**Kick-off memo: power-assisted folding rollator**

Many older people can still walk but tire on hills and lose control going down them. They need a four-wheel walking aid with a seat and a bag. It is pushed, never ridden. It helps uphill, holds back downhill, keeps its line across a slope, and stops driving when the user lets go.

We plan 2,000 a year, at a works cost of about €900 each.

**Use**
- Assisted speed up to 6 km/h; slopes of 7° along and 3° across; kerbs of 30 mm.
- Drive power 60 W in all. Removable 14.4 V battery, charged by our existing 16.8 V, 1.5 A charger. Four hours of use per charge.
- With a flat battery, it can still be pushed home.
- Rain to IPX3.

**Loads**
- 500 N down on each handle; 200 N on a brake lever.
- A sitter of 100 kg, on level ground.
- 5 kg of shopping.

**Brakes**
- Hand brakes that work without electricity, with at most 60 N at the lever.
- Parked with its shopping, it stays put on 7°.

**Size and mass**
- Open, wheels straight ahead: at most 620 mm wide and 860 mm long, with at least 300 mm for the feet between the rear wheel units.
- Folded by one person without tools, wheels straight ahead: at most 340 mm wide, to stand in a hallway or behind a car seat.
- Grip height adjustable without tools, covering at least 830 to 910 mm.
- Seat between 470 and 580 mm high.
- At most 11 kg with its battery.

Processes and suppliers are open.

---

**What the slope, the hands and the sitter ask**

1. **Drive force.** I design for 9.3 kg plus 5 kg of shopping. On 7° that needs 14.3 × 9.81 × sin 7° = 17 N. On 3° across, the side pull is 7.3 N. If all of it acted at the front axle, 514 mm ahead, the rear wheels would correct it with ±7.3 N each, because their track is also 514 mm. Both together ask 16 N of one wheel.

2. **Frame loads.** The grips' middle lies 179 to 211 mm ahead of the rear axle, so leaning on them can't tip the walker backward. At full height, 500 N on a handle puts 326 N on its rear wheel, and 351 N when the front wheel has swivelled forward.

**Keeping a straight line: two driven rear wheels**

3. **Two motors, free castors in front.** One motor with a differential can't steer against a cross slope. Two wheels driven separately can.

4. **Geared hubs.** 6 km/h on a 150 mm wheel is 212 rpm, and 30 W there gives 1.35 N m, or 18 N a wheel. The frameless motor, 50 × 14 mm, gives 0.42 N m. Driving directly would take 3.2 times its stack: some 350 g more motor a wheel, and a longer drum that takes room from the feet. A 15-tooth sun, three planets and a 69-tooth ring give 4.6:1, so the motor supplies about 0.32 N m at 975 rpm with losses. There is no freewheel, since the motors also brake.

5. **Still housing, overhung wheel.** Motor and lead stay in a die-cast drum whose spigot enters the leg by 50 mm. The wheel runs outboard on two 17 × 26 × 5 bearings. Their seats are in an aluminium sleeve moulded into the nylon rim, so the fit doesn't change as nylon takes up water.

**Getting over a 30 mm kerb**

6. **Front wheels of 194 mm.** The push to climb 30 mm is 1.05 times the wheel's load; with a 150 mm wheel it would be 1.33 times. A foot step on each drive housing, behind the axle, helps to tip the front up.

7. **Castor bearings 74 mm apart.** A 300 N blow at the axle gives the upper one 300 × 152.5 / 74 = 618 N. A 200 N wheel load on the 44 mm trail adds 119 N. A 6800 bears about 840 N.

**A frame that folds sideways and carries a sitter**

8. **X brace.** Folding fore and aft would leave the width at 548 mm. Two crossed struts bring it to 306 mm. Links keep the side frames upright, and acetal catches hold the empty seat's rails open until the seat strap is pulled.

9. **Steel brace.** I allow 2 kN of cloth tension a side. At the centre hub, 2,000 N × 114 mm − 500 N × 150 mm = 153 N m. A 20 × 20 × 2 tube with its rounded corners has 740 mm³, so it sees 207 MPa. S355 yields at 355; aged 6061, at about 240, leaves too little. The rails are steel tube, 22 × 2.5.

10. **Bent legs.** A hydroformed leg could be deeper at the knee, but its dies would be paid for by only 4,000 legs a year. For the cost aim I bend stock flat oval tube, 48 × 30 × 2. Worst bending is 351 N × 452 mm = 159 N m on 2,570 mm³: 62 MPa. The 6061 frames are solution-treated and aged after welding to regain strength.

11. **Handles.** A 22 × 4 tube slides in a 30 mm upright. A knob drives a 5 mm pin into one of six holes, 25 mm of height apart. At full height, 500 N × 211 mm acts on about 670 mm³ at the nearest hole: 160 MPa, of about 240.

**Brakes for weak hands, with no current**

12. **Shoe on the tyre.** A disc brake would need a rotor and caliper in an already full hub. Instead, a nylon sleeve slides down the leg until its horn presses the tyre. It has 13 mm of travel: 2 for the gap, 8 for tyre wear, 3 spare.

13. **Cam lever.** Squeezed or pushed down, the lever draws a roller-borne axle back by up to 7.2 mm. Pushed down, it parks behind a crest. I estimate 50 N at the hand for 250 N in the wire.

**Stopping when the hand lets go**

14. **Grip sensor.** Two electrodes in the right grip must both feel the hand. After release the controller brakes and holds the wheels: 17 to 18 N of the rated 36. Without power, relays join each motor's phases through resistors. That drags; it doesn't hold.

15. **Battery and box.** Four 18650 cells give 14.4 V × 2.5 Ah = 36 Wh. Under the seat they would obstruct the brace, so the box stands on the right leg. The lid's ribs wedge the pack onto its contacts. Leads enter through the floor, and a sponge cord seals the shells' seam.

**How the pieces are made**

- Frame and brace: tube sawn, bent and coped; lugs cut by laser. The seats for castor sockets and bushes are reamed after welding.
- Drive housing, carrier, fork and collar: die-cast A380, drafted. Housing and carrier get machined seats, and the collar a tapped thread.
- Levers, shoes, wheels and box: injection moulded, with even walls and ribs. Rear tyres are cured on their rims; front tyres are foamed on.
- Shafts, stems and hub sleeves: turned. Suns: hobbed.
- Seat, bag and strap: cut on steel-rule dies and sewn.
- Bought: motors, bearings, composite bushes, cells, protection board, connectors, cable fittings and screws.

**Cables**

- Brake cables bow forward from the levers, pass between frame and bag, and run under the legs in clips.
- Each motor lead has a watertight plug under its leg. The left lead crosses along the struts on ties.
- The grip lead is tied to the right handle and sheath. A clip under the box keeps any pull off its plug.

**Order of assembly**

1. Weld, heat-treat, ream and paint the side frames; build the castors.
2. Build each drive: pins, stator, rotor, then the sun pressed on with the shaft on an anvil; cover, planets, carrier, seal, wheel.
3. Slide on the brake shoes, then fit drives and castors.
4. Join the brace and seat, pin the brace to both frames, and fit links and catches.
5. Fit handles and knobs, then the box on its bracket and stay.
6. Lay the cables with slack for folding and full height; fit bag and back strap.

For service, a drive comes off after its plug, brake wire and two mount screws. The battery slides 6.8 mm off its contacts and lifts out.

**Check against the brief**

- Cost: not costed; quotes must settle it. Stock tube, one housing casting for both sides and bought motors serve it.
- 6 km/h, 60 W, 14.4 V: met by calculation at 14.4 V. Near empty, the pack gives 12 V and the motors' back-EMF takes 10.2; the winding's drop must still be worked out.
- Our charger: to be tested. Four cells in series take its 16.8 V, but a diode behind the charge jack, neither yet in the model, would cost a little of the charge.
- Slopes of 7° and 3°: to be tested; both at once take 16 N of one wheel's 18 (nearly 17 at 9.9 kg), which leaves little for rolling drag; if that takes more, the speed there must drop.
- 30 mm kerbs: to be tested.
- Stopping on release: to be tested.
- Four hours: to be tested; it allows a mean draw of 9 W.
- Pushing home: to be tested; estimated drag 8 N at 1 m/s.
- IPX3: to be tested.
- 500 N on a handle: tube (160 MPa) and leg (62) stay under 240 in a single load. The peak at the holes and repeated leaning aren't worked out yet, and must be; joints to be tested.
- 200 N on a lever: to be tested; estimated 76 MPa at a notch, of 110.
- 100 kg sitter: not met with the present catches, and to be tested with new ones. The weight keeps the brace down only if the loaded cloth leaves its bars steeper than about 19° (tan = 114/325). Empty, it slopes 11°. At the 2 kN that I allow it would leave at about 14° and lift the brace against its catches, so its stretch matters. Each rail would pull up with 1,940 × 114 / 325 − 490 = 190 N, and its catch lets go at about 30, so the brace could start to fold under the sitter. Cloth hung at 25° would let the weight hold the brace down, but it is so deep that it runs into a link and a handle tube as the frame folds. Before release, the catches must give way to latches that bear this pull with reserve and open only by hand. The model still has the catches.
- 5 kg of shopping: 12.5 N a hook; warm creep to be tested.
- Lever force and parking on 7°: to be tested. The shopping hangs some 48 mm ahead of the front axle and unloads the braked wheels, so their grip must be calculated first; the bag may have to move back.
- Open width 548 mm of 620 with the castors trailing: met. Length 740 mm of 860, or about 775 with the castors forward: met.
- Foot room 345 mm (at least 300): met. Folded width 306 mm of 340: met; folding by one person to be tested with the new latches.
- Grip tops about 809 to 934 mm (830 to 910): met. Seat about 525 mm in the middle (470 to 580): met.
- Mass: 9.3 kg is the design figure, but the modelled pieces add up to nearer 9.9. Both are under 11; to be weighed.

Trade-offs: without power only the hand brakes hold. Let go unparked on 7°, it would reach some 2 m/s (17 N against 8 at 1 m/s). This is open: the buyer has yet to say whether it needs a spring brake. A sitter puts just 225 N on the braked wheels, so the seat is for level ground. The upper castor bearing has little reserve, 737 of 840 N; if kerb tests show more than about 350 N, it must be larger.

design.py (build123d, millimetres) builds the pieces and their assembly, and ends with product, the parts list, where each made piece names the folder of its shop programs. Its other words: bodies: what moves as one, the first standing still; joins: how the copies of a body hold; joints: a tree, each at 0 in the pose drawn; stops: copies that meet at the end of a range; loops: pins that close a linkage; couples: gears, screws, belts and cables; followers: pushed along until they touch; rolls: how it runs on the floor; springs: their two ends; cables: drawn only; order: each copy with the way it comes from, and how far; show: about six seconds of the product at work; along: threaded on before the wire is fixed; slings: cloth or cord fast to two bodies; limbs: a latch, tab or flap that bends as part of its piece; carries: the load of its use; yearly: how many are made in a year; spec: the ratings, loads, sizes and flows of such a product; drives: what moves each axis; tools: tool points with their payload. Part 1 of 5:

FILE: design.py
"""Power-assisted folding rollator, tall size: two geared hub drives, two castors, an X brace and a battery box."""
import functools
import math

from build123d import *


SIDES = (-1, 1)  # right, left
CUT = Mode.SUBTRACT

# Wheels and track; x = 0 is the rear axle
HALF = 207  # middle to a side frame
REAR_D, REAR_W = 150, 32
FRONT_D, FRONT_W = 194, 42
STEM_X, TRAIL = 558, 44

# Side frame
WALL, RAIL_WALL, HANDLE_WALL = 2, 2.5, 4  # the tubes
LEG_H, LEG_W = 48, 30
LEG_SLOPE, NOSE_SLOPE, LEG_BEND_R = 32, 5, 220
LEG_START, LEG_KNEE, LEG_NOSE = 55, 476, 152  # along the leg from the axle; the nose from the knee
MOUNT_SCREW_AT, STOP_SCREW_AT = 67, 152
CLIPS_AT, SADDLE_SCREWS_AT = (250, 400), (300, 350)
UPRIGHT_D, UPRIGHT_LEAN, UPRIGHT_X, UPRIGHT_Z = 30, 14, 452, 360
UPRIGHT_FOOT, UPRIGHT_TOP = -15, 241
BOW_D, BOW_FOOT_Z, BOW_RISE, BOW_R, BOW_TURN, BOW_END = 25, 264, 68, 175, 57, 78
LUG_T, LUG_R = 5, 10

# Cross brace, in a frame that leans back with the seat rails
FOLD_X, FOLD_Z, FOLD_TILT = 456, 325, 5
PIVOT_Y, RAIL_Y, RAIL_Z, RAIL_SPLAY = 175, 150, 204, 9
STRUT, STRUT_R, STRUT_X, STRUT_TAIL = 20, 2.5, 11, 12
SPACER_D, AXLE_BORE = 12, 8.2
FOOT_D, FOOT_BORE, FOOT_L, FOOT_BOLT_L, PLAY = 14, 10, 57.5, 70, 0.3
CENTRE_D, CENTRE_BORE, CENTRE_L, CENTRE_BOLT_L, BUSH_FLANGE, VENT_D = 22, 14, 27.9, 60, 1, 3
LINK_Z, LINK_ON_STRUT, LINK_W, LINK_T = 150, 63.5, 16, 3
LINK_POST_D, LINK_PIN_D, LINK_STUD_L, LINK_WASHER_T = 12, 6, 9, 1.6
RAIL_D, RAIL_REAR, RAIL_FRONT = 22, -152, 188
CAP_D, CAP_H, CAP_LOBE_D = 24, 10, 17
CATCH_W, CATCH_WALL, CATCH_BARB, CATCH_LIP_R, CATCH_LEAN, CATCH_OPEN = 18, 3.5, 1, 4.5, 22, 4.3  # the rail leaves it inward of upright by the lean
CATCH_FROM, CATCH_LUG, CATCH_SCREWS = 2.5, (-38, 2), ((9, -21), (21, -9))  # outward and up from the rail's axis
HOOK_SWING, HOOK_MOUTH, HOOK_LIP_R, HOOK_LEAD_IN = 48, -12, 6, 70  # it goes over the rail and down its outer side to that angle, and ends in a flared lip
FOLD_TURN = 42.8  # until the rings on the two rails meet

# Seat, bag and back strap
SEAT_T, SEAT_REAR, SEAT_FRONT, SEAT_FLAT, SEAT_SAG, SEAT_BEND_R = 1.5, -147, 62, 20, 11, 60
SLEEVE_TURN, SLEEVE_R, SEAT_LAP = 30, 6, 25
HEM_W, BINDING_W, BINDING_T = 14, 10, 0.5  # of each folded edge, the outer leg is drawn
BAR_D, BAR_L, BAR_MID, BAR_RISE = 12, 200, -44, 20
BAR_POSTS_AT, BAR_POST_D, BAR_POST_FOOT, BAR_CRADLE = (-124, -60, 32), 10, 5.5, 1.2  # catch and strut lie between them
SEAT_HOLE_D, RIVET_HOLE_D, STRAP_HOLE_D = 12, 4.2, 5.5
PULL_W, PULL_T, PULL_X, PULL_SPAN, PULL_END = 25, 1.5, -68, 60, 25
HOOKS_AT, HOOK_W, HOOK_T, HOOK_DROP, STOP_RING_D, STOP_RING_W = (81, 174), 18, 3, 34, 29, 3
BAG_T, BAG_REAR, BAG_TOP = 1, 48, 186
BAG_PATH = (201, (29, 90), 50, (44, 60), 3, (350, 28), 38)  # lengths and (radius, turn), from the rear edge down and round
BAG_SIDE = ((-3, 0, 3), (-3, -234, 32), (114, -234, 46), (172, -127, 250), (172, 0, 3))  # from the top rear corner
POCKET_DROP = 34
STRAP_T, STRAP_TOP, STRAP_END_H, STRAP_MID_H, STRAP_REACH = 3, 480, 56, 96, 281
FACING_T, FACING_INSET = 1, 8  # it is stitched on along both edges
STRAP_TAIL, STRAP_SLACK, STRAP_R, STRAP_WIDENS = 24, 3, 212, 0.6  # it widens over that part of each corner
STRAP_SCREWS_AT = (442, 464)

# Handle, along the upright
HANDLE_D, HANDLE_FOOT, HANDLE_KNEE, HANDLE_BEND_R, HANDLE_TURN, HANDLE_TAIL = 22, 88.6, 535, 56, 80, 181
HOLE_PITCH, HOLES_UP, HOLES_DOWN, PIN_NOSE_D = 25.8, 3, 2, 5  # 25 of height a hole
HANDLE_OVERRUN = 2  # the handle slides so far past each end hole before it meets its stop
PLUG_H, PLUG_PIN_D, PLUG_PIN_L, PLUG_PIN_AT, GUIDE_D, GUIDE_BORE = 12, 3, 20, 9, 25.6, 22.4
COLLAR_D, COLLAR_H, COLLAR_LID, COLLAR_BOSS_D, COLLAR_BOSS_L, COLLAR_BLEND = 39.5, 40, 4, 19, 31, 3
KNOB_AT, COLLAR_SCREW_AT = 227, 232
KNOB_D, KNOB_FROM, KNOB_TO, KNOB_LOBES = 28, 41, 54, 7
BARREL_HEX, BARREL_HEX_FROM, BARREL_TO, BARREL_FLOOR, BARREL_PITCH = 12, 34, 44, 36, 1.5
PIN_D, PIN_TIP, PIN_NOSE, PIN_BACK, PIN_PULL = 7, 5.5, 11.5, 18, 4
GRIP_D, GRIP_L, GRIP_DROP, GRIP_FROM_KNEE = 30, 108, 1.2, 77
SENSOR_L, SENSOR_W, SENSOR_T, SENSOR_FROM, POTTING_T = 80, 8, 1, 4, 3.2
SENSOR_CHIP, SENSOR_CAPACITOR = (25, 0, 6, 3.2, 1.9), (32, -1.5, 1.6, 3, 1.2)  # place on the board, and the room that each takes
GRIP_LEAD_D = 2.6

# Brake lever, seen from the right, from the rear edge of its housing on the tube's axis
CASE_L, CASE_RING_D, CASE_HALF, CASE_WALL, CASE_SLOT, CASE_SEAT = 30, 30, 13, 2.5, 7.3, 10.5
CASE_FRONT, CASE_BOSS_D, CASE_BOSS_H = 27, 9, 0.8
CASE_OUTLINE = ((0, 0), (-1, -25, 14), (-23, -44, 20), (-26, -72, 20), (-6, -93, 16), (15, -92, 16), (CASE_FRONT, -73, 18), (CASE_FRONT, -49, 25), (23, -30, 22), (CASE_L, -14, 12), (CASE_L, 0))
LEVER_PIVOT, CASE_POSTS, POST_D = (-13, -61), ((9, 20), (5.5, -18)), 8  # posts from the pivot
LEVER_HALF, LOOP_HALF, LEVER_WEB, LEVER_SQUEEZE, LEVER_PARK = 6, 7, 2.2, 16, 24
LOOP_OUTSIDE = ((-5, 27.5, 4), (-108, 14, 16), (-123, -2, 12), (-112, -19, 10), (-88.5, -14.9, 16), (-57, -32, 55), (-24, -33, 40), (-7.5, -27, 4), (-7.5, 0, 30))
LOOP_INSIDE = ((-16, 17.5, 8), (-28, 16.4, 12), (-36, 13.2, 6), (-45, 14.8, 14), (-56, 11, 6), (-66, 13, 14), (-77, 9, 6), (-87, 11.2, 14), (-105.4, 8.8, 11), (-116.6, -2.4, 8), (-109.5, -13.4, 5), (-87, -9.4, 22), (-55, -25.5, 50), (-29, -25.8, 14), (-16, -20, 8))
LEVER_CORES = (((-22, 21), (-42, 18.3), 2.8), ((-48, 17.5), (-63.5, 15.8), 2.6), ((-69, 15.2), (-85, 13.5), 2.2), ((-22, -28.2), (-42, -29.1), 2), ((-47, -28.7), (-58, -26.6), 2), ((-63, -24.3), (-83, -14.4), 1.9),
               ((-16, 20.8), (-11, 20.8), 4.8), ((-12, 14.2), (-11.4, 9), 3.2), ((-9.8, 2.6), (-9.8, -2.6), 5.6), ((-11.5, -9), (-11.6, -15.5), 3), ((-12, -22), (-15.5, -25), 3.6))  # slots in the left face: ends and width
CAM = ((26.5, 0), (21.2, 8, 18), (19.5, LEVER_SQUEEZE), (18.5, LEVER_SQUEEZE), (19.4, -LEVER_PARK - 3), (21.7, -LEVER_PARK - 3), (18.4, -13, 7))  # radius, angle and rounding of the rollers' path
CAM_NOSE = ((0, -7.3), (13, -11.8, 6), (20.5, -16.8, 4), (36.5, 0, 14), (27.5, 12.5, 3), (0, 6.6))
ROLLER_D, ROLLER_BORE, ROLLER_L, NOSE_SLOT, GUIDE_RIB = 6, 3, 4, 1.7, 6.4
SLIDER_D, SLIDER_BARREL, SLIDER_W = 5, 4.2, 20.6
CABLE_PULL, SHOE_SHARE = 7.2, 0.5  # the rest of the pull stretches wire and sheath, at about 250 N

# Brake sleeve on the leg
SHOE_GAP, SHOE_L, SHOE_WALL, SHOE_REACH, WIRE_OUT, SHOE_SEAT = 2, 60, 3, 60, 23, 39
SHEATH_D = 5
BRAKE_LOOP = ((340, 228, 803), (380, 229, 780), (433, 222, 735), (463, 213, 695), (497, 198, 634), (518, 181, 553), (519, 174, 440), (511, 176, 345), (486, 188, 300))  # the sheath's way from the lever to the leg
LOOP_ON_HANDLE, LOOP_TIES = 4, (3, 5, 7)  # so many of those points move with the handle; at these the grip lead is tied to the right sheath
SHOE_STEP = 8  # the sleeve stands back from its horn, and so has 13 of travel to the mount screws: 8 of it for the tyre's wear

# Castor; z = 0 is the top of the fork
FORK_TOP_Z, FORK_HALF, FORK_T, FORK_CROWN_T, FORK_TIP_R = 237, 31, 4, 7, 12
FORK_CROWN_REAR, FORK_REAR_RAKE, FORK_CROWN_FRONT, FORK_FRONT_RAKE = -14, 17, 23, 21
FORK_WINDOWS = (((-24, -60, 3), (-7, -60, 3), (5.5, -27, 3), (-14, -27, 3)), ((-38, -120, 3), (-11, -70, 3), (-27.5, -70, 3)))
RIBS_FROM, RIB_PITCH, RIBS = -34, 3, 29
STEM_HEX, STEM_COLLAR, STEM_LOW, STEM_HIGH, STEM_TOP, STEM_TAIL = 17, 7, 9.5, 84, 92, -18
SOCKET_D, SOCKET_FROM, SOCKET_TO, SOCKET_SCREW_AT = 29, 9, 90, 46
RIM_BORE, RIM_D, RIM_W, RIM_WALL, HUB_D, HUB_W = 140, 168, 37, 3, 28, 44
SPOKE_LOW, SPOKE_HIGH, SPOKE_ROOT_W, SPOKE_TIP_W, SPOKE_SLOPE = -13, 11, 36, 44, 11
SPOKES_AT, SIPES = {-1: 115, 1: 30}, 24

# Drive: x along the leg, z outward from the side frame
DRUM_D, DRUM_IN, DRUM_OUT, COVER_OUT = 86, -29, 30, -33
COVER_LUG_R, COVER_LUGS, COVER_PILOT_D = 46, (60, 180, 300), 81.4
STEP_OUTLINE, STEP_HALF = ((-28, 30), (-70, 6, 4), (-70, -6, 4), (-28, -30)), 20
SPIGOT_TO, SPIGOT_PLAY, NECK_RIB_AT, NECK_RIB = 105, 0.3, 8, 4
LEAD_ANGLE, LEAD_Z, LEAD_HOLE_D, LEAD_D = 38, -18, 12, 6
MOTOR_PLUG_D, MOTOR_PLUG_L, MOTOR_PIN_D, MOTOR_PIN_L = 11, 32, 7.5, 10  # the plug passes the lead's hole
BULKHEAD = (11, 14.5)
MOTOR_D, MOTOR_STACK, MOTOR_LEN, MOTOR_GAP_D, MOTOR_BORE, MOTOR_SEAT = 50, 14, 22, 35, 26, 4
ROTOR_BEARINGS_AT, WHEEL_BEARINGS_AT, WAVE_H = (-24, 8.5), (36, 54), 0.9
HUB_SLEEVE_D, HUB_SLEEVE_BORE, LIP_R, LIP_PRESS, SEAL_STRETCH = 30, 24, 47, 0.4, 0.021
MODULE, SUN_Z, PLANET_Z, RING_Z, GEAR_FROM, GEAR_W = 1, 15, 27, 69, 17, 8
SUN_FROM, SUN_BORE, PLANET_PIN_D, PLANET_SEAT = 15.5, 7, 5, 16.7
POST_R, CARRIER_D, CARRIER_FROM, CARRIER_TO, AXLE_D, AXLE_TO = 25, 62, 25.5, 30, 17, 62
WHEEL_IN, WEB_FROM, RING_FLANGE, RING_SCREW_R, BAND_D = 34, 35.5, 32.5, 52.5, 126
DISC_D, DISC_FROM, DISC_EDGE, DISC_TOP = 118, 55, 62, 67

# Box; its origin is the middle of the seam between the shells
BOX_AT = (280, -162, 377)
BOX_L, BOX_W, BOX_R, BOX_WALL, BOX_UP, BOX_DOWN, BOX_CROWN_R = 140, 82, 12, 2.2, 59, -62, 260
UPPER_DRAFT, LOWER_DRAFT = 2.5, 3
DECK_Z, LID_FROM, HINGE_Y, HINGES_AT, LID_OPEN = 40, -17, 43.5, (4, 44), 132
SHELL_SCREWS_AT, SHELL_SCREW_Z = (-31, 27), -9
LAP_H, SKIRT, CURB_T, CURB_H = 3.5, 1.05, 1.2, 3  # they keep rain out of the seam and the bay
SEAL_D, SEAL_ROOM = 1.5, 1  # a sponge cord on the tongue, squeezed by a third
SEAL_WASHER_T, SEAL_WASHER_SQUEEZE = 0.8, 0.16  # under the shell screws
MAGNET_AT, MAGNET_D, MAGNET_H = (40, -33.9), 3, 2
BAY_X, BAY_L, BAY_W, BAY_FLOOR = 24, 72, 58, 7.5
PACK_L, PACK_W, PACK_SEAM, PACK_H, PACK_WALL, PACK_SLIDE = 71, 44, 8, 47.8, 1.5, 6.8
CELL_D, CELL_L, CELL_LOW, CELL_PITCH = 18.4, 65, 7.2, 19.6  # 18650 cells
HOLDER_WALL, HOLDER_DEPTH, HOLDER_LIP, HOLDER_BORE = 0.9, 7, 0.9, 18.6
KEEPERS_AT, KEEPER_SLOPE, BLADE_L = (4, 44), 15, 7
PAD_X, PAD_L, PAD_W, PAD_T = -42, 44, 68, 1
KEYS = ((-42, -19, 14), (-33, -5, 6.5), (-33, 7, 6.5), (-33, 19, 6.5))  # power, assist, brake, speed
KEY_WEB, KEY_WEB_T, KEY_PLUNGER_D, SWITCH_H, KEY_GAP = 2, 0.65, 4, 5, 0.2  # with its switch, a key takes 3 to 4 N
LAMPS = tuple((x, y) for x in (-42, -52) for _, y, _ in KEYS[1:])
PANEL_L, PANEL_W, PANEL_Z, PANEL_LEAD_X, PANEL_SCREWS = 40, 58, 46, -56, ((-58, -25), (-58, 25), (-26, -25), (-26, 25))
BOARD_L, BOARD_W, BOARD_T, BOARD_Z = 124, 64, 1.6, -44
BOARD_SCREWS = ((-56, -26), (-56, 26), (56, -26), (56, 26))
INLET_X, INLET_Y, INLET_L, SPEAKER_AT, SPEAKER_D = -15, 25, 50, (33, 10), 36
INLETS = {"resistor": (-34, 4), "right motor": (-24, LEAD_D), "left motor": (-12, LEAD_D), "grip": (4, GRIP_LEAD_D)}  # x and diameter of each lead
SERVICE_Y, SERVICE_Z, SERVICE_W, SERVICE_H = 12, -38, 29, 36
SERVICE_TAB_W, SERVICE_TAB_H, SERVICE_HINGE = 16, 8, 10  # the pull tab at its lower edge; its thin hinge, above its middle
JACK_Z, JACK_FACE, JACK_HOLE_D, STUDS_AT, STUD_D = 6.5, 64.6, 8, ((-9, 14), (9, 14)), 3  # the charge jack's axis above the board, and its face
PANEL_SEAM_Y, PANEL_STEP = -3, 0.5  # a panel, as high as the service cover, is set back round the inboard side
SHELF_SCREWS, STAY_SCREWS, LEAD_CLIP_AT = ((-52, -10), (-14, -20), (-14, 4)), ((16, -14), (46, -14)), (31, -14)
BRACKET_T, BRACKET_BEND_R, BRACKET_TOP, BRACKET_REAR, BRACKET_FRONT, SADDLE = 2.5, 2.5, 358, 207, 353, (290, 385)
BRACKET_TAB = 3  # its top edge rises between the shell screws
STAY_FLANGE, STAY_EAR, STAY_FLANGE_W, EAR_SCREWS_AT = (286, 333), (272, 300), 16, (279, 293)
RESISTOR_AT, RESISTOR_L, RESISTOR_W, RESISTOR_H, RESISTOR_FOOT, RESISTOR_PITCH = (261, 289), 50, 29, 15.5, 2, (39.7, 21.4)  # the usual 50 W aluminium housing

# Sockets on the boards: x, y, length, width, height, turn
SOCKETS = {"right motor": (-32.5, -16.5, 16, 8, 9, 0), "left motor": (-2, -16.5, 16, 8, 9, 0), "battery": (40, 24, 14, 10, 10, 0), "resistor": (-56.5, 8, 8, 5.5, 9, 90),
           "grip": (14, 8.3, 10, 4.5, 6, 90), "panel": (30, -26.5, 26, 4.5, 6, 0), "speaker": (55, -14, 6, 4.5, 6, 90)}
SOCKET_KEYS = {"right motor": 2, "left motor": -2, "battery": 2}  # the corner that is cut off, and at which end: no plug enters another's socket


def sin(a):
    return math.sin(math.radians(a))


def cos(a):
    return math.cos(math.radians(a))


def tan(a):
    return math.tan(math.radians(a))


def polar(r, a):
    return r * cos(a), r * sin(a)


# Frames that the links are laid out in
LEG_AT = Pos(0, 0, REAR_D / 2) * Rot(0, -LEG_SLOPE, 0)
NOSE_AT = LEG_AT * Pos(LEG_KNEE, 0, 0) * Rot(0, LEG_SLOPE - NOSE_SLOPE, 0)
UPRIGHT_AT = Pos(UPRIGHT_X, 0, UPRIGHT_Z) * Rot(0, -UPRIGHT_LEAN, 0)
BOW_AT = Pos(STEM_X, 0, BOW_FOOT_Z)
FOLD_AT = Pos(FOLD_X, 0, FOLD_Z) * Rot(0, -FOLD_TILT, 0)
GRIP_ON_HANDLE = Pos(0, 0, HANDLE_KNEE) * Rot(0, 90 - HANDLE_TURN, 0) * Pos(-GRIP_FROM_KNEE, 0, 0)
STRUT_ANGLE = math.degrees(math.atan2(RAIL_Z, PIVOT_Y + RAIL_Y))
STRUT_CROSS = PIVOT_Y / cos(STRUT_ANGLE)
LINK_Y, LINK_TOP = LINK_ON_STRUT * cos(STRUT_ANGLE), (STRUT_CROSS + LINK_ON_STRUT) * sin(STRUT_ANGLE)
LINK_L = math.hypot(PIVOT_Y - LINK_Y, LINK_Z - LINK_TOP)
LINK_FACE = -STRUT_X - STRUT / 2 - LINK_WASHER_T  # a nylon washer behind the rear strut
PLANET_R = MODULE * (SUN_Z + PLANET_Z) / 2
AXLE_X, AXLE_Z = -TRAIL, FRONT_D / 2 - FORK_TOP_Z
SHOE_FROM = REAR_D / 2 + SHOE_GAP
HANDLE_DROP, HANDLE_RISE = HOLES_UP * HOLE_PITCH + HANDLE_OVERRUN, HOLES_DOWN * HOLE_PITCH + HANDLE_OVERRUN
GUIDE_FROM = HANDLE_FOOT + HANDLE_RISE


def spot(place, *point):
    return (place * Pos(*point)).position


def way(place, *direction):
    return spot(place, *direction) - place.position


def facing(origin, z_dir, x_dir=None):
    return Plane(origin=origin, x_dir=x_dir, z_dir=z_dir).location


def corners(points, grow=0.0):
    """Corners (x, y, radius) of an outline that runs anticlockwise, moved out by grow."""
    moved = []
    for before, here, after in zip([points[-1], *points[:-1]], points, [*points[1:], points[0]]):
        at = Vector(*here[:2])
        into, out = (at - Vector(*before[:2])).normalized(), (Vector(*after[:2]) - at).normalized()
        at += Vector(into.Y + out.Y, -into.X - out.X) * (grow / (1 + into.dot(out)))
        radius = max(here[2] + grow * math.copysign(1, into.cross(out).Z), 0.2) if len(here) > 2 and here[2] else 0
        moved.append((at.X, at.Y, radius))
    return moved


def shape(points, grow=0.0):
    """A face inside those corners, each rounded by its radius."""
    points, runs = corners(points, grow), []
    for before, (x, y, radius), after in zip([points[-1], *points[:-1]], points, [*points[1:], points[0]]):
        at = Vector(x, y)
        back, on = (Vector(*before[:2]) - at).normalized(), (Vector(*after[:2]) - at).normalized()
        half = back.get_angle(on) / 2
        runs.append((at + back * (radius / tan(half)), at + (back + on).normalized() * (radius / sin(half) - radius), at + on * (radius / tan(half))) if radius else (at, None, at))
    edges = []
    for (start, middle, end), following in zip(runs, runs[1:] + runs[:1]):
        edges += [Edge.make_three_point_arc(start, middle, end)] if middle is not None else []
        edges += [Edge.make_line(end, following[0])] if (end - following[0]).length > 1e-6 else []
    return Face(Wire(edges))


def oblong(length, width, radius=0, x=0, y=0):
    return [(x + i * length / 2, y + j * width / 2, radius) for i, j in ((-1, -1), (1, -1), (1, 1), (-1, 1))]


def hexagon(across):
    return [polar(across / 2 / cos(30), a) for a in range(0, 360, 60)]


def block(points, *levels):
    """The solid through an outline at each level (z, grow)."""
    return Solid.make_loft([shape(points, grow).moved(Pos(0, 0, z)).outer_wire() for z, grow in levels], ruled=True)


def drafted(points, parting, *ends, draft=1.0):
    """An outline on the parting, drawn in by the draft toward one end or both."""
    return block(points, *sorted([(parting, 0), *((z, -abs(z - parting) * tan(draft)) for z in ends)]))


def profile(points):
    """Half a section, (r, z) or (r, z, radius), to revolve about z."""
    return Plane.XZ * shape(points)


def spun(points):
    return Solid.revolve(profile(points), 360, Axis.Z)


def peg(start, direction, d, length, end_d=None):
    plane = Plane(start, z_dir=direction)
    return Solid.make_cone(d / 2, end_d / 2, length, plane) if end_d else Solid.make_cylinder(d / 2, length, plane)


def boss(x, y, z0, z1, d, draft=1.0):
    """A round boss or core pin, d across at z0 and drafted toward z1."""
    return peg((x, y, z0), (0, 0, z1 - z0), d, abs(z1 - z0), d - 2 * abs(z1 - z0) * tan(draft) if draft else None)


def holes(rows):
    """Holes from rows (at, along, d, depth)."""
    return [peg(Vector(at) - Vector(along), along, d, depth + 1).rotate(Axis(at, along), 30) for at, along, d, depth, *_ in rows]


def tube(outside, wall):
    return Face(Wire.make_circle(outside / 2), [Wire.make_circle(outside / 2 - wall)])


def groove(d, start, width):
    return Solid.extrude(Pos(0, 0, start) * tube(d + 6, 3), (0, 0, width))


def oval(height, width):
    flat, r = (height - width) / 2, width / 2
    ends = [Edge.make_three_point_arc((s * flat, -s * r), (s * height / 2, 0), (s * flat, s * r)) for s in SIDES]
    return Face(Wire(ends + [Edge.make_line((s * flat, s * r), (-s * flat, s * r)) for s in SIDES]))


def track(start, heading, steps):
    """Runs (start, heading, length, radius, turn) of a strip. A step is a length, or (radius of the left face, turn to the left)."""
    at, runs = Vector(*start), []
    for step in steps:
        radius, turn = step if isinstance(step, tuple) else (0, 0)
        runs.append((at, heading, 0 if turn else step, radius, turn))
        chord = 2 * radius * sin(abs(turn) / 2) if turn else step
        at, heading = at + Vector(*polar(chord, heading + turn / 2)), heading + turn
    return runs


def along_run(run, part, aside=0.0):
    """The point that far along a run, and that far to its right."""
    at, heading, length, radius, turn = run
    chord = 2 * radius * sin(abs(turn) * part / 2) if turn else length * part
    return at + Vector(*polar(chord, heading + turn * part / 2)) + Vector(*polar(aside, heading + turn * part - 90))


def strip(runs, thickness):
    """The edge view of a strip that follows those runs."""
    edges = [Edge.make_line(along_run(run, part), along_run(run, part, thickness)) for run, part in ((runs[0], 0), (runs[-1], 1))]
    for aside in (0, thickness):
        for run in runs:
            start, middle, end = (along_run(run, part, aside) for part in (0, 0.5, 1))
            edges.append(Edge.make_three_point_arc(start, middle, end) if run[4] else Edge.make_line(start, end))
    return Face(Wire(edges))


def flanges(panel, thickness, place=Location()):
    """Solids of a folded sheet. A panel is (outline, folds) and a fold (from, to, angle, radius, next panel), whose x runs from "to" to "from"."""
    outline, folds = panel
    solids = [Solid.extrude(shape(outline), (0, 0, thickness)).moved(place)]
    for start, end, angle, radius, beyond in folds:
        along = Vector(*start) - Vector(*end)
        edge = place * facing(Vector(*end), (0, 0, 1), along)
        centre = thickness + radius if angle > 0 else -radius
        section = Plane.XZ * shape(oblong(along.length, thickness, 0, along.length / 2, thickness / 2))
        solids.append(Solid.revolve(section, abs(angle), Axis((0, 0, centre), (angle, 0, 0))).moved(edge))
        solids += flanges(beyond, thickness, edge * Pos(0, 0, centre) * Rot(angle, 0, 0) * Pos(0, 0, -centre))
    return solids


def gear(count, tip, root, thin):
    """Involute teeth of 20 degrees, thinned for backlash, one of them on +x."""
    base = MODULE * count / 2 * cos(20)

    def half(r):
        pressure = math.acos(min(base / r, 1))
        return math.degrees((math.pi / 2 - thin / MODULE) / count + tan(20) - math.radians(20) - math.tan(pressure) + pressure)

    low, edges = max(base, root), []
    for k in range(count):
        at = 360 * k / count
        for flank in (-1, 1):
            edges.append(Edge.make_three_point_arc(*(polar(r, at + flank * half(r)) for r in (low, (low + tip) / 2, tip))))
            edges += [Edge.make_line(polar(root, at + flank * half(low)), polar(low, at + flank * half(low)))] if low > root else []
        edges.append(Edge.make_line(polar(tip, at - half(tip)), polar(tip, at + half(tip))))
        edges.append(Edge.make_line(polar(root, at + half(low)), polar(root, at + 360 / count - half(low))))
    return Face(Wire(edges))


def turned(points):
    with BuildPart() as piece:
        revolve(profile(points), Axis.Z)
    return piece.part


# ---------------------------------------------------------------- side frames

def bent_path(first, radius, turn, last, heading):
    """Centre line in the xz plane: a straight, a bend and a straight."""
    runs = track((0, 0), heading, (first, (radius, turn), last))
    points = [[Plane.XZ.from_local_coords(along_run(run, part)) for part in (0, 0.5, 1)] for run in runs]
    return Wire([Edge.make_line(points[0][0], points[0][2]), Edge.make_three_point_arc(*points[1]), Edge.make_line(points[2][0], points[2][2])])


LEG_TURN = LEG_SLOPE - NOSE_SLOPE
LEG_TANGENT = LEG_BEND_R * tan(LEG_TURN / 2)
LEG_RUNS = (LEG_KNEE - LEG_TANGENT - LEG_START, LEG_BEND_R, -LEG_TURN, LEG_NOSE - LEG_TANGENT)
NOSE_COPE = (LEG_AT.inverse() * BOW_AT * Pos(-1.55, 0, 76) * Rot(0, -3.7, 0), BOW_D)  # the chord of the front tube across the nose
UPRIGHT_COPE = (UPRIGHT_AT.inverse() * NOSE_AT * Pos(48, 0, (LEG_H - LEG_W) / 2) * Rot(0, 90, 0), LEG_W)
BOW_COPE = (BOW_AT.inverse() * UPRIGHT_AT * Pos(0, 0, 168), UPRIGHT_D)


def cope(place, d):
    """The tube that another is notched to sit on; it lies along the z of that place."""
    return peg((0, 0, -45), (0, 0, 1), d, 90).moved(place)


def leg_holes(bracket):
    top, bottom = (0, 0, -1), (0, 0, 1)
    rows = [((MOUNT_SCREW_AT, 0, LEG_H / 2), top, 5.5, 5), ((MOUNT_SCREW_AT, 0, -LEG_H / 2), bottom, 5.5, 5), ((STOP_SCREW_AT, 0, LEG_H / 2), top, 5.5, LEG_H + 2)]
    rows += [((x, 0, -LEG_H / 2), bottom, 3.3, 5) for x in CLIPS_AT]
    return rows + [((x, LEG_W / 2, 0), (0, -1, 0), 3.3, 5) for x in SADDLE_SCREWS_AT if bracket]


def leg(bracket):
    with BuildPart() as piece:
        section = Face(oval(LEG_H, LEG_W).outer_wire(), [oval(LEG_H - 2 * WALL, LEG_W - 2 * WALL).outer_wire()])
        sweep(Plane((LEG_START, 0, 0), (0, 0, 1), (1, 0, 0)) * section, bent_path(*LEG_RUNS, 0).moved(Pos(LEG_START, 0, 0)))
        add(cope(*NOSE_COPE), mode=CUT)
        add(holes(leg_holes(bracket)), mode=CUT)
    return piece.part


def make_right_leg():
    return leg(True)


def make_left_leg():
    return leg(False)


UPRIGHT_HOLES = [((-UPRIGHT_D / 2, 0, KNOB_AT), (1, 0, 0), 12.5, 7), ((UPRIGHT_D / 2, 0, COLLAR_SCREW_AT), (-1, 0, 0), 2.3, 4)]
UPRIGHT_MITRE = UPRIGHT_LEAN - NOSE_SLOPE


def make_upright():
    with BuildPart() as piece:
        extrude(Pos(0, 0, UPRIGHT_FOOT - 5) * tube(UPRIGHT_D, WALL), UPRIGHT_TOP - UPRIGHT_FOOT + 5)
        split(bisect_by=Plane((0, 0, UPRIGHT_FOOT), z_dir=(sin(UPRIGHT_MITRE), 0, cos(UPRIGHT_MITRE))))
        add(cope(*UPRIGHT_COPE), mode=CUT)
        add(holes(UPRIGHT_HOLES), mode=CUT)
    return piece.part


BOW_HOLES = [((-BOW_D / 2, 0, FORK_TOP_Z + SOCKET_SCREW_AT - BOW_FOOT_Z), (1, 0, 0), 4.5, 4)]


def make_front_tube():
    with BuildPart() as piece:
        sweep(tube(BOW_D, WALL), bent_path(BOW_RISE, BOW_R, BOW_TURN, BOW_END, 90))
        add(cope(*BOW_COPE), mode=CUT)
        add(holes(BOW_HOLES), mode=CUT)
    return piece.part


LUG_REACH = HALF - LEG_W / 2 - PIVOT_Y  # from the pin to the tube


def lug(bore, low, high):
    with BuildPart() as piece:
        extrude(shape([(-LUG_R, -LUG_R, LUG_R - 1), (LUG_REACH, low), (LUG_REACH, high), (-LUG_R, LUG_R - 2, LUG_R - 2)]), LUG_T / 2, both=True)
        Cylinder(bore / 2, LUG_T, mode=CUT)
    return piece.part


def make_foot_lug():
    return lug(8.3, -LUG_R, 20)


def make_link_lug():
    return lug(6.3, -LUG_R, 14)


# ---------------------------------------------------------------- cross brace and seat
# The front strut (+1) runs from the right foot to the left rail, the rear one (-1) the other way.

def strut_place(side):
    """z along the strut from its foot, x along its pins."""
    return facing((side * STRUT_X, -side * PIVOT_Y, 0), (0, side * cos(STRUT_ANGLE), sin(STRUT_ANGLE)), (1, 0, 0))


def rail_place(side):
    """x forward along the rail, z up."""
    return Pos(0, side * RAIL_Y, RAIL_Z) * Rot(0, 0, -side * RAIL_SPLAY)


def strut_cope(side):
    return strut_place(side).inverse() * rail_place(side) * Pos(side * STRUT_X, 0, 0) * Rot(0, 90, 0), RAIL_D


def strut_top(side):
    return strut_cope(side)[0].position.Z - 5


CENTRE_COPE, CENTRE_GAP = (Pos(0, 0, STRUT_CROSS) * Rot(0, 90, 0), CENTRE_D), 5
FOOT_HOLE = ((STRUT / 2, 0, 0), (-1, 0, 0), FOOT_D, STRUT + 2)
LINK_HOLES = {side: ((STRUT / 2, 0, STRUT_CROSS + LINK_ON_STRUT), (-1, 0, 0), d, STRUT + 2) for side, d in ((-1, LINK_PIN_D + 0.2), (1, LINK_POST_D))}


def arm(low, high, hole, *copes):
    """Each strut is two arms, welded on a hub."""
    with BuildPart() as piece:
        with BuildSketch(Plane.XY.offset(low)):
            RectangleRounded(STRUT, STRUT, STRUT_R)
            RectangleRounded(STRUT - 2 * WALL, STRUT - 2 * WALL, STRUT_R - WALL, mode=CUT)
        extrude(amount=high - low)
        add([cope(*row) for row in (CENTRE_COPE, *copes)], mode=CUT)
        add(holes([hole]), mode=CUT)
    return piece.part


def make_strut_foot():
    return arm(-STRUT_TAIL, STRUT_CROSS - CENTRE_GAP, FOOT_HOLE)


def strut(side):
    return arm(STRUT_CROSS + CENTRE_GAP, strut_top(side), LINK_HOLES[side], strut_cope(side))


def make_front_strut():
    return strut(1)


def make_rear_strut():
    return strut(-1)


def sleeve(outside, bore, length):
    with BuildPart() as piece:
        extrude(tube(outside, (outside - bore) / 2), length)
    return piece.part


def make_foot_tube():
    return sleeve(FOOT_D, FOOT_BORE, FOOT_L)


CENTRE_VENT = ((CENTRE_D / 2, 0, CENTRE_L / 2), (-1, 0, 0), VENT_D, CENTRE_D + 2)


def make_centre_hub():
    """Its cross hole lies between the bushes and inside the strut's arms, which it vents while they are welded"""
    with BuildPart() as piece:
        extrude(tube(CENTRE_D, (CENTRE_D - CENTRE_BORE) / 2), CENTRE_L)
        add(holes([CENTRE_VENT]), mode=CUT)
    return piece.part


LINK_PIN_L, LINK_POST_L = LINK_WASHER_T + LINK_T + PLAY, 2 * STRUT_X + STRUT + 1
LINK_STUD_END = -LINK_PIN_L - LINK_STUD_L
LINK_POST = [(2, LINK_STUD_END), (2.5, LINK_STUD_END + 0.5), (2.5, -LINK_PIN_L), (LINK_PIN_D / 2, -LINK_PIN_L), (LINK_PIN_D / 2, 0), (LINK_POST_D / 2, 0)]
LINK_RELIEF = (3.8, -LINK_PIN_L - 1.3, 1.3)  # of the M5 thread


def make_link_post():
    """Welded through both walls of the front strut, it reaches past the rear one; the left link turns on its pin"""
    with BuildPart() as piece:
        revolve(profile([(0, LINK_STUD_END), *LINK_POST, (LINK_POST_D / 2, LINK_POST_L), (0, LINK_POST_L)]), Axis.Z)
        add(groove(*LINK_RELIEF), mode=CUT)
    return piece.part


LINK_OUTLINE = oblong(LINK_L + LINK_W, LINK_W, LINK_W / 2, LINK_L / 2)


def make_link():
    with BuildPart() as piece:
        extrude(shape(LINK_OUTLINE), LINK_T)
        with Locations((0, 0), (LINK_L, 0)):
            Cylinder(6.3 / 2, 4 * LINK_T, mode=CUT)
    return piece.part


RAIL_HOLES = [((x, 0, RAIL_D / 2), (0, 0, -1), BAR_POST_D, RAIL_D + 2) for x in BAR_POSTS_AT]  # a post stands in the upper one, and its screw goes in by the lower


def make_rail():
    with BuildPart() as piece:
        extrude(Plane.YZ.offset(RAIL_REAR) * tube(RAIL_D, RAIL_WALL), RAIL_FRONT - RAIL_REAR)
        add(holes(RAIL_HOLES), mode=CUT)
    return piece.part


CAP_BORE = RAIL_D / 2 - RAIL_WALL
CAP_SPIGOT = [(CAP_BORE - 2, -12), (CAP_BORE - 0.6, -12), (CAP_BORE - 0.2, -10.5), (CAP_BORE - 0.1, 0)]
REAR_CAP = [(-CAP_D / 2 - 1, -CAP_D / 2, CAP_D / 2 - 0.5), (CAP_D / 2 + 1, -CAP_D / 2, CAP_D / 2 - 0.5), (CAP_LOBE_D / 2, BAR_RISE + CAP_LOBE_D / 2, CAP_LOBE_D / 2), (-CAP_LOBE_D / 2, BAR_RISE + CAP_LOBE_D / 2, CAP_LOBE_D / 2)]


def make_rail_cap():
    return turned([*CAP_SPIGOT, (CAP_D / 2, 0), (CAP_D / 2 - 0.2, CAP_H, 7), (0, CAP_H), (0, CAP_H - 3), (CAP_BORE - 2.2, CAP_H - 3, 2)])


def make_rear_cap():
    """Shuts the rail and, above it, the seat's sleeve."""
    with BuildPart() as piece:
        add(drafted(REAR_CAP, 0, CAP_H))
        fillet(piece.edges().group_by(Axis.Z)[-1], 4)
        add(drafted(corners(REAR_CAP, -2.4), 0, CAP_H - 3).cut(boss(0, 0, 0, CAP_H, 2 * CAP_BORE + 2, -1), boss(0, -3, 0, CAP_H, CAP_D + 2, -1)), mode=CUT)
        revolve(profile([*CAP_SPIGOT, (CAP_BORE - 2.1, 0)]), Axis.Z)
        add(boss(0, 0, 0, CAP_H - 3, 2 * CAP_BORE - 4.2), mode=CUT)
    return piece.part


# Open, each rail lies in a catch on its side frame: that is the brace's stop, and the jaw keeps it from folding until the strap is pulled, with some 30 N a side.

def upright_from_rail(height):
    """Where the upright's axis passes, that far above the rail's axis: along the rail and outward from it."""
    foot = spot(FOLD_AT.inverse() * UPRIGHT_AT, 0, 0, 0)
    return spot(rail_place(1).inverse(), foot.X - (RAIL_Z + height - foot.Z) * tan(UPRIGHT_LEAN - FOLD_TILT), HALF, RAIL_Z + height)


CATCH_LUG_AT, CATCH_R = upright_from_rail(sum(CATCH_LUG) / 2).X, RAIL_D / 2 + 0.1
CATCH_HOLES = [((*at, LUG_T / 2), (0, 0, -1), 4, LUG_T + 2, "tap") for at in CATCH_SCREWS]


def make_catch_lug(drilled=True):
    root = [(upright_from_rail(height).Y - UPRIGHT_D / 2, height) for height in CATCH_LUG]
    with BuildPart() as piece:
        extrude(shape([(CATCH_FROM, -27, 5), *root, (CATCH_FROM, CATCH_LUG[1])]), LUG_T / 2, both=True)
        Cylinder(CATCH_R + CATCH_WALL, LUG_T, mode=CUT)
        if drilled:
            add(holes(CATCH_HOLES), mode=CUT)
    return piece.part


def make_rail_catch():
    """The cup rests on its lug; x outward, y up. Its inner half is the jaw"""
    past = math.degrees(math.acos(1 - (CATCH_BARB + 0.1) / (CATCH_R + CATCH_LIP_R)))
    barb, lead_in = 180 + CATCH_LEAN - past, 60
    start = Vector(*polar(CATCH_R + CATCH_LIP_R, barb)) + Vector(*polar(CATCH_LIP_R, barb + 180 + lead_in))
    cup = track(tuple(start)[:2], barb + 90 + lead_in, ((CATCH_LIP_R, -lead_in), (CATCH_R, 172 + past), 5))
    with BuildPart() as piece:
        add(drafted([(CATCH_FROM, -27, 4), (12, -27, 5), (27, -12, 5), (27, -2, 3), (CATCH_FROM, -2)], 0, -CATCH_WALL / 2, CATCH_WALL / 2))
        Cylinder(CATCH_R + CATCH_WALL / 2, CATCH_W, mode=CUT)
        extrude(strip(cup, CATCH_WALL), CATCH_W / 2, both=True, taper=0.6)
        add([boss(*at, -CATCH_WALL, CATCH_WALL, 4.5, 0) for at in CATCH_SCREWS], mode=CUT)
    return piece.part


BAR_HOLES = [((x - BAR_MID, 0, -BAR_D / 2), (0, 0, 1), 5, BAR_D + 2, "tap") for x in BAR_POSTS_AT]
BAR_COPE, BAR_POST_TOP = (Pos(0, 0, BAR_RISE) * Rot(0, 90, 0), BAR_D), BAR_RISE - BAR_D / 2 + BAR_CRADLE


def make_seat_post():
    """Welded in the rail; the seat bar is screwed down into its cradle, steel on metal"""
    with BuildPart() as piece:
        extrude(Pos(0, 0, BAR_POST_FOOT) * tube(BAR_POST_D, WALL), BAR_POST_TOP - BAR_POST_FOOT)
        add(cope(*BAR_COPE), mode=CUT)
    return piece.part


def make_seat_bar():
    """Lies in the seat's sleeve."""
    with BuildPart() as piece:
        Cylinder(BAR_D / 2, BAR_L, rotation=(0, 90, 0))
        add(holes(BAR_HOLES), mode=CUT)
    return piece.part


# The seat hangs in two wings from a flat middle. Each wing is sewn between the two legs of a sleeve that goes round its bar: three rows of stitches, 200 long, take 2 kN.
SEAT_SKEW = math.degrees(math.asin(sin(RAIL_SPLAY) / cos(SEAT_SAG)))
SEAT_WING = (RAIL_Y - SEAT_FLAT - (SEAT_BEND_R + BAR_D / 2) * sin(SEAT_SAG)) / cos(SEAT_SAG)
SEAT_DROP = (SEAT_BEND_R + SEAT_T) * (1 - cos(SEAT_SAG)) + SEAT_WING * sin(SEAT_SAG) - (BAR_D / 2 - SEAT_T) * cos(SEAT_SAG)
SEAT_PITCH = math.degrees(math.atan(tan(SEAT_SKEW) * sin(SEAT_SAG)))
SEAT_AT = Pos(0, 0, RAIL_Z + BAR_RISE) * Rot(0, -SEAT_PITCH, 0) * Pos(0, 0, -SEAT_DROP)
WING_SLOPE = math.degrees(math.acos(cos(SEAT_SAG) * cos(SEAT_PITCH)))
SLEEVE_BACK = (BAR_D / 2 * (1 + cos(SLEEVE_TURN)) - SEAT_T - (SLEEVE_R + SEAT_T) * (1 - cos(SLEEVE_TURN))) / sin(SLEEVE_TURN)
LAP_FROM = SLEEVE_BACK * cos(SLEEVE_TURN) + (BAR_D / 2 + SLEEVE_R + SEAT_T) * sin(SLEEVE_TURN)  # from the bar


def across_seat(rear, front, radius, short):
    """A flat middle with a wing on each side, which ends that far short of its bar."""
    def wing(*ends):
        near, far = (SEAT_WING - x * tan(SEAT_SKEW) - short / cos(SEAT_SKEW) for x in ends)
        return [(0, 0), (front - rear, 0), (front - rear, far), (0, near)], []

    return (oblong(front - rear, 2 * SEAT_FLAT, 0, (rear + front) / 2),
            [((front, SEAT_FLAT), (rear, SEAT_FLAT), SEAT_SAG, radius, wing(rear, front)), ((rear, -SEAT_FLAT), (front, -SEAT_FLAT), SEAT_SAG, radius, wing(front, rear))])


SEAT = across_seat(SEAT_REAR, SEAT_FRONT, SEAT_BEND_R, LAP_FROM)
REAR_HEM, FRONT_HEM = (across_seat(x, x + HEM_W, SEAT_BEND_R - SEAT_T, LAP_FROM + SEAT_LAP) for x in (SEAT_REAR, SEAT_FRONT - HEM_W))


def seat_cloth(panel):
    with BuildPart() as piece:
        add(flanges(panel, SEAT_T))
    return piece.part


def make_seat():
    return seat_cloth(SEAT)


def make_rear_seat_hem():
    return seat_cloth(REAR_HEM)


def make_front_seat_hem():
    return seat_cloth(FRONT_HEM)


def sleeve_place(side):
    """In its rail's frame: on the bar, in the plane of the seat's wing, y outward."""
    return Pos(0, 0, BAR_RISE) * Rot(0, 0, 90 - 90 * side) * Rot(WING_SLOPE, 0, 0) * Pos(0, 0, BAR_D / 2)


def sleeve_panel(side):
    """The upper leg, the turn round the bar, and the way back under the seat."""
    first, last = sorted(side * x / cos(SEAT_SKEW) for x in (SEAT_REAR, SEAT_FRONT))
    edge, mitre, reach = last - first, side * tan(SEAT_SKEW), LAP_FROM + SEAT_LAP
    back, lap = ([(0, 0), (edge, 0), (edge + mitre * length, length), (mitre * length, length)] for length in (SLEEVE_BACK, SEAT_LAP))
    under = (back, [(back[2], back[3], SLEEVE_TURN, SLEEVE_R, (lap, []))])
    return [(first + mitre * reach, -reach), (last + mitre * reach, -reach), (last, 0), (first, 0)], [((last, 0), (first, 0), -180 - SLEEVE_TURN, BAR_D / 2, under)]


def post_hole(side):
    """Punched round in the flat, it follows the underside of the sleeve."""
    neutral, sections = BAR_D / 2 + 0.5 * SEAT_T, []
    for drop in (2.5, BAR_D):
        points = []
        for along, round_by in (polar(SEAT_HOLE_D / 2, a) for a in range(0, 375, 15)):
            turn = min(math.degrees(round_by / neutral), SLEEVE_TURN - WING_SLOPE)
            y, z = polar(round_by - math.radians(turn) * neutral, turn)
            points.append((along, -side * (y + (drop + z) * tan(turn)), BAR_RISE - drop))
        sections.append(Wire([Edge.make_spline(points[k:k + 7], parameters=list(range(7))) for k in range(0, 24, 6)]))
    return Solid.make_loft(sections, ruled=True)


def seat_sleeve(side):
    with BuildPart() as piece:
        add(flanges(sleeve_panel(side), SEAT_T))
        add([post_hole(side).moved(sleeve_place(side).inverse() * Pos(x, 0, 0)) for x in BAR_POSTS_AT], mode=CUT)
    return piece.part


def make_right_seat_sleeve():
    return seat_sleeve(-1)


def make_left_seat_sleeve():
    return seat_sleeve(1)


PULL_TAB = (oblong(PULL_W, PULL_END, 0, PULL_W / 2, PULL_END / 2), [])
PULL = (oblong(PULL_W, 2 * PULL_SPAN), [((s * PULL_W / 2, s * PULL_SPAN), (-s * PULL_W / 2, s * PULL_SPAN), SEAT_SAG, SEAT_BEND_R - PULL_T, PULL_TAB) for s in SIDES])


def make_folding_strap():
    with BuildPart() as piece:
        add(flanges(PULL, PULL_T))
    return piece.part

# ---------------------------------------------------------------- bag and back strap

def make_hook_ring():
    """One on each side of a hook keeps it in its place on the rail."""
    bore, outer = RAIL_D / 2 + 0.1, STOP_RING_D / 2
    return turned([(bore, 0), (outer, 0, 0.5), (outer, 1.6, 0.5), (bore + 1.4, 1.8), (bore + 1.3, STOP_RING_W), (bore, STOP_RING_W)])


def make_bag_hook(drilled=True):
    """It springs over the rail and swings there, so that the bag comes off, and hangs plumb when the frame is folded; x outward, y up."""
    inner = RAIL_D / 2 + 0.3
    reach = inner + HOOK_LIP_R
    neck = math.degrees(math.acos((HOOK_LIP_R - HOOK_T / 2) / reach))  # it turns down into its tab under the rail's axis
    lip = Vector(*polar(reach, HOOK_MOUTH)) + Vector(*polar(HOOK_LIP_R, HOOK_MOUTH + 180 + HOOK_LEAD_IN))
    runs = track(tuple(lip)[:2], HOOK_MOUTH + 90 + HOOK_LEAD_IN, ((HOOK_LIP_R, -HOOK_LEAD_IN), (inner, 180 + neck - HOOK_MOUTH), (HOOK_LIP_R, -neck), HOOK_DROP + 9 - reach * sin(neck)))
    with BuildPart() as piece:
        extrude(strip(runs, HOOK_T), HOOK_W / 2, both=True, taper=0.6)
        if drilled:
            add(holes(HOOK_HOLES), mode=CUT)
    return piece.part


HOOK_HOLES = [((HOOK_T / 2, -HOOK_DROP, 0), (-1, 0, 0), 4.1, HOOK_T + 2)]
BAG_RUNS = track((BAG_REAR + BAG_T, BAG_TOP), -90, BAG_PATH)
BAG_INSET = HOOK_T / 2 + BAG_T  # from the rail's plane to the inside of a side panel
SCALLOP_W, SCALLOP_H = 66, 22
BAG_EDGE = [(BAG_REAR + x, BAG_TOP + z, r) for x, z, r in BAG_SIDE]


def bag_half_width(x):
    return RAIL_Y - x * tan(RAIL_SPLAY) - BAG_INSET / cos(RAIL_SPLAY)


def bag_side_outline():
    middle, notch = sum(HOOKS_AT) / 2, []
    for side in (1, -1):
        notch.append([(middle + side * SCALLOP_W / 2, BAG_TOP, 2), (middle + side * SCALLOP_W / 4, BAG_TOP - SCALLOP_H, 28)][::side])
    return BAG_EDGE + notch[0] + notch[1]


def make_bag_side():
    with BuildPart() as piece:
        extrude(shape(bag_side_outline()), BAG_T / 2, both=True)
        with Locations([(x, RAIL_Z - HOOK_DROP) for x in HOOKS_AT]):
            Cylinder(RIVET_HOLE_D / 2, BAG_T, mode=CUT)
    return piece.part


BINDING_INSIDE = corners(BAG_EDGE, -BINDING_W)
BAG_BINDING = [*BAG_EDGE, (BINDING_INSIDE[-1][0], BAG_TOP, 0), *BINDING_INSIDE[-2:0:-1], (BINDING_INSIDE[0][0], BAG_TOP, 0)]


def make_bag_binding():
    with BuildPart() as piece:
        extrude(shape(BAG_BINDING), BINDING_T / 2, both=True)
    return piece.part


def bag_panel(runs):
    """Cloth from side to side."""
    with BuildPart() as piece:
        extrude(Plane.XZ * strip(runs, BAG_T), RAIL_Y, both=True)
        extrude(shape([(0, -bag_half_width(0)), (250, -bag_half_width(250)), (250, bag_half_width(250)), (0, bag_half_width(0))]), 250, both=True, mode=Mode.INTERSECT)
    return piece.part


def make_bag_gusset():
    return bag_panel(BAG_RUNS)


POCKET_RUNS = track(tuple(along_run(BAG_RUNS[4], 0, BAG_T))[:2], BAG_RUNS[4][1], (BAG_PATH[4], (BAG_PATH[5][0] + BAG_T, BAG_PATH[5][1]), BAG_PATH[6] - POCKET_DROP))


def make_bag_pocket():
    return bag_panel(POCKET_RUNS)


def strap_runs():
    """From the inner tail on the right, round that handle, forward in a bow and round the left one."""
    half = (STRAP_TAIL + STRAP_SLACK, (HANDLE_D / 2, 180), STRAP_SLACK + STRAP_REACH - STRAP_R, (STRAP_R, 90))
    start = (STRAP_TAIL, -HALF + HANDLE_D / 2)
    front = -2 * along_run(track(start, 180, half)[-1], 1).Y
    return track(start, 180, (*half, front, *half[::-1]))


def facing_runs():
    """On the outer face of the strap."""
    runs = strap_runs()
    return track(tuple(along_run(runs[0], 0, STRAP_T))[:2], runs[0][1], [(radius + STRAP_T, turn) if turn else length for _, _, length, radius, turn in runs])


def strap_ply(runs, thickness, inset):
    low, narrow, corner = STRAP_TOP - STRAP_MID_H + inset, STRAP_MID_H - STRAP_END_H, runs[len(runs) // 2 - 1]
    sections = [Wire.make_polygon([along_run(corner, k / 4 * STRAP_WIDENS, aside) + Vector(0, 0, low + z) for aside, z in ((-1, -1), (thickness + 1, -1), (thickness + 1, narrow * (1 - k / 4)), (-1, narrow * (1 - k / 4)))]) for k in range(5)]
    taper = Solid.make_loft(sections)
    with BuildPart() as piece:
        extrude(Pos(0, 0, low) * strip(runs, thickness), STRAP_TOP - inset - low, dir=(0, 0, 1))
        extrude(Pos(0, 0, low) * shape(oblong(2 * (STRAP_REACH - STRAP_R), 3 * HALF)), narrow, mode=CUT)
        add([taper, taper.mirror(Plane.XZ)], mode=CUT)
        add([peg((0, -2 * HALF, z), (0, 1, 0), STRAP_HOLE_D, 4 * HALF) for z in STRAP_SCREWS_AT], mode=CUT)
    return piece.part


def make_back_strap():
    return strap_ply(strap_runs(), STRAP_T, 0)


def make_strap_facing():
    return strap_ply(facing_runs(), FACING_T, FACING_INSET)


# ---------------------------------------------------------------- handles

HANDLE_TANGENT = HANDLE_BEND_R * tan(HANDLE_TURN / 2)
HANDLE_RUNS = (HANDLE_KNEE - HANDLE_TANGENT - HANDLE_FOOT, HANDLE_BEND_R, HANDLE_TURN, HANDLE_TAIL - HANDLE_TANGENT)
HANDLE_HOLES = [((-HANDLE_D / 2, 0, KNOB_AT + k * HOLE_PITCH), (1, 0, 0), PIN_NOSE_D + 0.2, HANDLE_WALL + 3) for k in range(-HOLES_DOWN, HOLES_UP + 1)]
HANDLE_HOLES += [((0, -HANDLE_D / 2, z), (0, 1, 0), 5.3, HANDLE_D + 2) for z in STRAP_SCREWS_AT]
HANDLE_PIN_HOLE = ((0, -HANDLE_D / 2, HANDLE_FOOT + PLUG_PIN_AT), (0, 1, 0), PLUG_PIN_D, HANDLE_D + 2)
HANDLE_HOLES += [HANDLE_PIN_HOLE, (tuple(spot(GRIP_ON_HANDLE, CASE_L / 2, 0, HANDLE_D / 2)), tuple(way(GRIP_ON_HANDLE, 0, 0, -1)), 2.8, HANDLE_WALL + 3)]


def make_handle_tube():
    with BuildPart() as piece:
        sweep(Pos(0, 0, HANDLE_FOOT) * tube(HANDLE_D, HANDLE_WALL), bent_path(*HANDLE_RUNS, 90).moved(Pos(0, 0, HANDLE_FOOT)))
        add(holes(HANDLE_HOLES), mode=CUT)
    return piece.part


PLUG_HOLE = ((0, HANDLE_WALL - HANDLE_D / 2, PLUG_PIN_AT), (0, 1, 0), PLUG_PIN_D, HANDLE_D)


def make_handle_plug(drilled=True):  # guides the tube's foot and stops it at both ends
    bore, band = HANDLE_D / 2 - HANDLE_WALL, GUIDE_D / 2 - 0.05
    with BuildPart() as piece:
        revolve(profile([(band - 2.4, -PLUG_H), (band - 0.6, -PLUG_H), (band - 0.15, -PLUG_H + 1), (band, 0), (bore - 0.1, 0), (bore - 0.27, 16), (bore - 0.7, 18), (bore - 2.5, 18), (bore - 2.3, -2.5, 1), (band - 2.6, -2.5, 1)]), Axis.Z)
        if drilled:
            add(holes([PLUG_HOLE]), mode=CUT)
    return piece.part


GUIDE_HOLES = [((-GUIDE_D / 2, 0, KNOB_AT), (1, 0, 0), 12.5, 7), ((GUIDE_D / 2, 0, COLLAR_SCREW_AT), (-1, 0, 0), 2.3, 4)]


def make_guide_sleeve():
    with BuildPart() as piece:
        extrude(Pos(0, 0, GUIDE_FROM) * tube(GUIDE_D, (GUIDE_D - GUIDE_BORE) / 2), UPRIGHT_TOP - GUIDE_FROM)
        add(holes(GUIDE_HOLES), mode=CUT)
    return piece.part


COLLAR_SCREW_HOLE = ((COLLAR_D / 2, 0, COLLAR_SCREW_AT - KNOB_AT), (-1, 0, 0), 3.2, 6)


def collar_core():
    return peg((-COLLAR_BOSS_L - 1, 0, 0), (1, 0, 0), 10.5, COLLAR_BOSS_L - 11, 10.1)


def make_collar(drilled=True):
    """Its origin is on the knob's axis."""
    under, outer, bore = UPRIGHT_TOP - KNOB_AT, COLLAR_D / 2, UPRIGHT_D / 2 + 0.1
    top, bottom = under + COLLAR_LID, under + COLLAR_LID - COLLAR_H
    with BuildPart() as piece:
        revolve(profile([(0, bottom), (outer - 0.3, bottom, 1), (outer, 0), (outer - 0.3, top, 2), (0, top)]), Axis.Z)
        add(peg((-bore, 0, 0), (-1, 0, 0), COLLAR_BOSS_D + 1, COLLAR_BOSS_L - bore, COLLAR_BOSS_D - 2))
        fillet(piece.edges(Select.NEW), COLLAR_BLEND)
        revolve(profile([(0, bottom), (bore + 0.9, bottom), (bore + 0.35, bottom + 0.8), (bore, under), (GUIDE_BORE / 2 + 0.3, under), (GUIDE_BORE / 2 + 0.5, top), (0, top)]), Axis.Z, mode=CUT)
        add(holes([((-COLLAR_BOSS_L, 0, 0), (1, 0, 0), 12, COLLAR_BOSS_L - 12), COLLAR_SCREW_HOLE]) if drilled else collar_core(), mode=CUT)
    return piece.part


BARREL_NOSE, BARREL_BORE, BARREL_GUIDE_D = [(5, HANDLE_D / 2), (6, HANDLE_D / 2 + 1), (6, BARREL_HEX_FROM)], PIN_D + 0.1, 4.2  # M12 x 1.5


def make_knob_barrel():
    """Screws into the collar and clamps the handle tube; z = 0 is that tube's axis."""
    tip = HANDLE_D / 2
    with BuildPart() as piece:
        extrude(Pos(0, 0, BARREL_HEX_FROM) * shape(hexagon(BARREL_HEX)), BARREL_TO - BARREL_HEX_FROM)
        revolve(profile([(0, tip), *BARREL_NOSE, (0, BARREL_HEX_FROM)]), Axis.Z)
        add(holes([((0, 0, tip), (0, 0, 1), BARREL_BORE, BARREL_FLOOR - tip), ((0, 0, tip), (0, 0, 1), BARREL_GUIDE_D, BARREL_TO)]), mode=CUT)
    return piece.part


KNOB_PIN = [(0, PIN_TIP), (PIN_NOSE_D / 2 - 0.6, PIN_TIP), (PIN_NOSE_D / 2, PIN_TIP + 0.6), (PIN_NOSE_D / 2, PIN_NOSE), (PIN_D / 2, PIN_NOSE), (PIN_D / 2, PIN_BACK), (2.5, PIN_BACK), (2.5, BARREL_FLOOR - PIN_PULL), (2.03, BARREL_FLOOR - PIN_PULL), (2.03, KNOB_TO - 3.4), (1.7, KNOB_TO - 3), (0, KNOB_TO - 3)]


def make_knob_pin():  # knurled where the knob is pressed on
    return turned(KNOB_PIN)
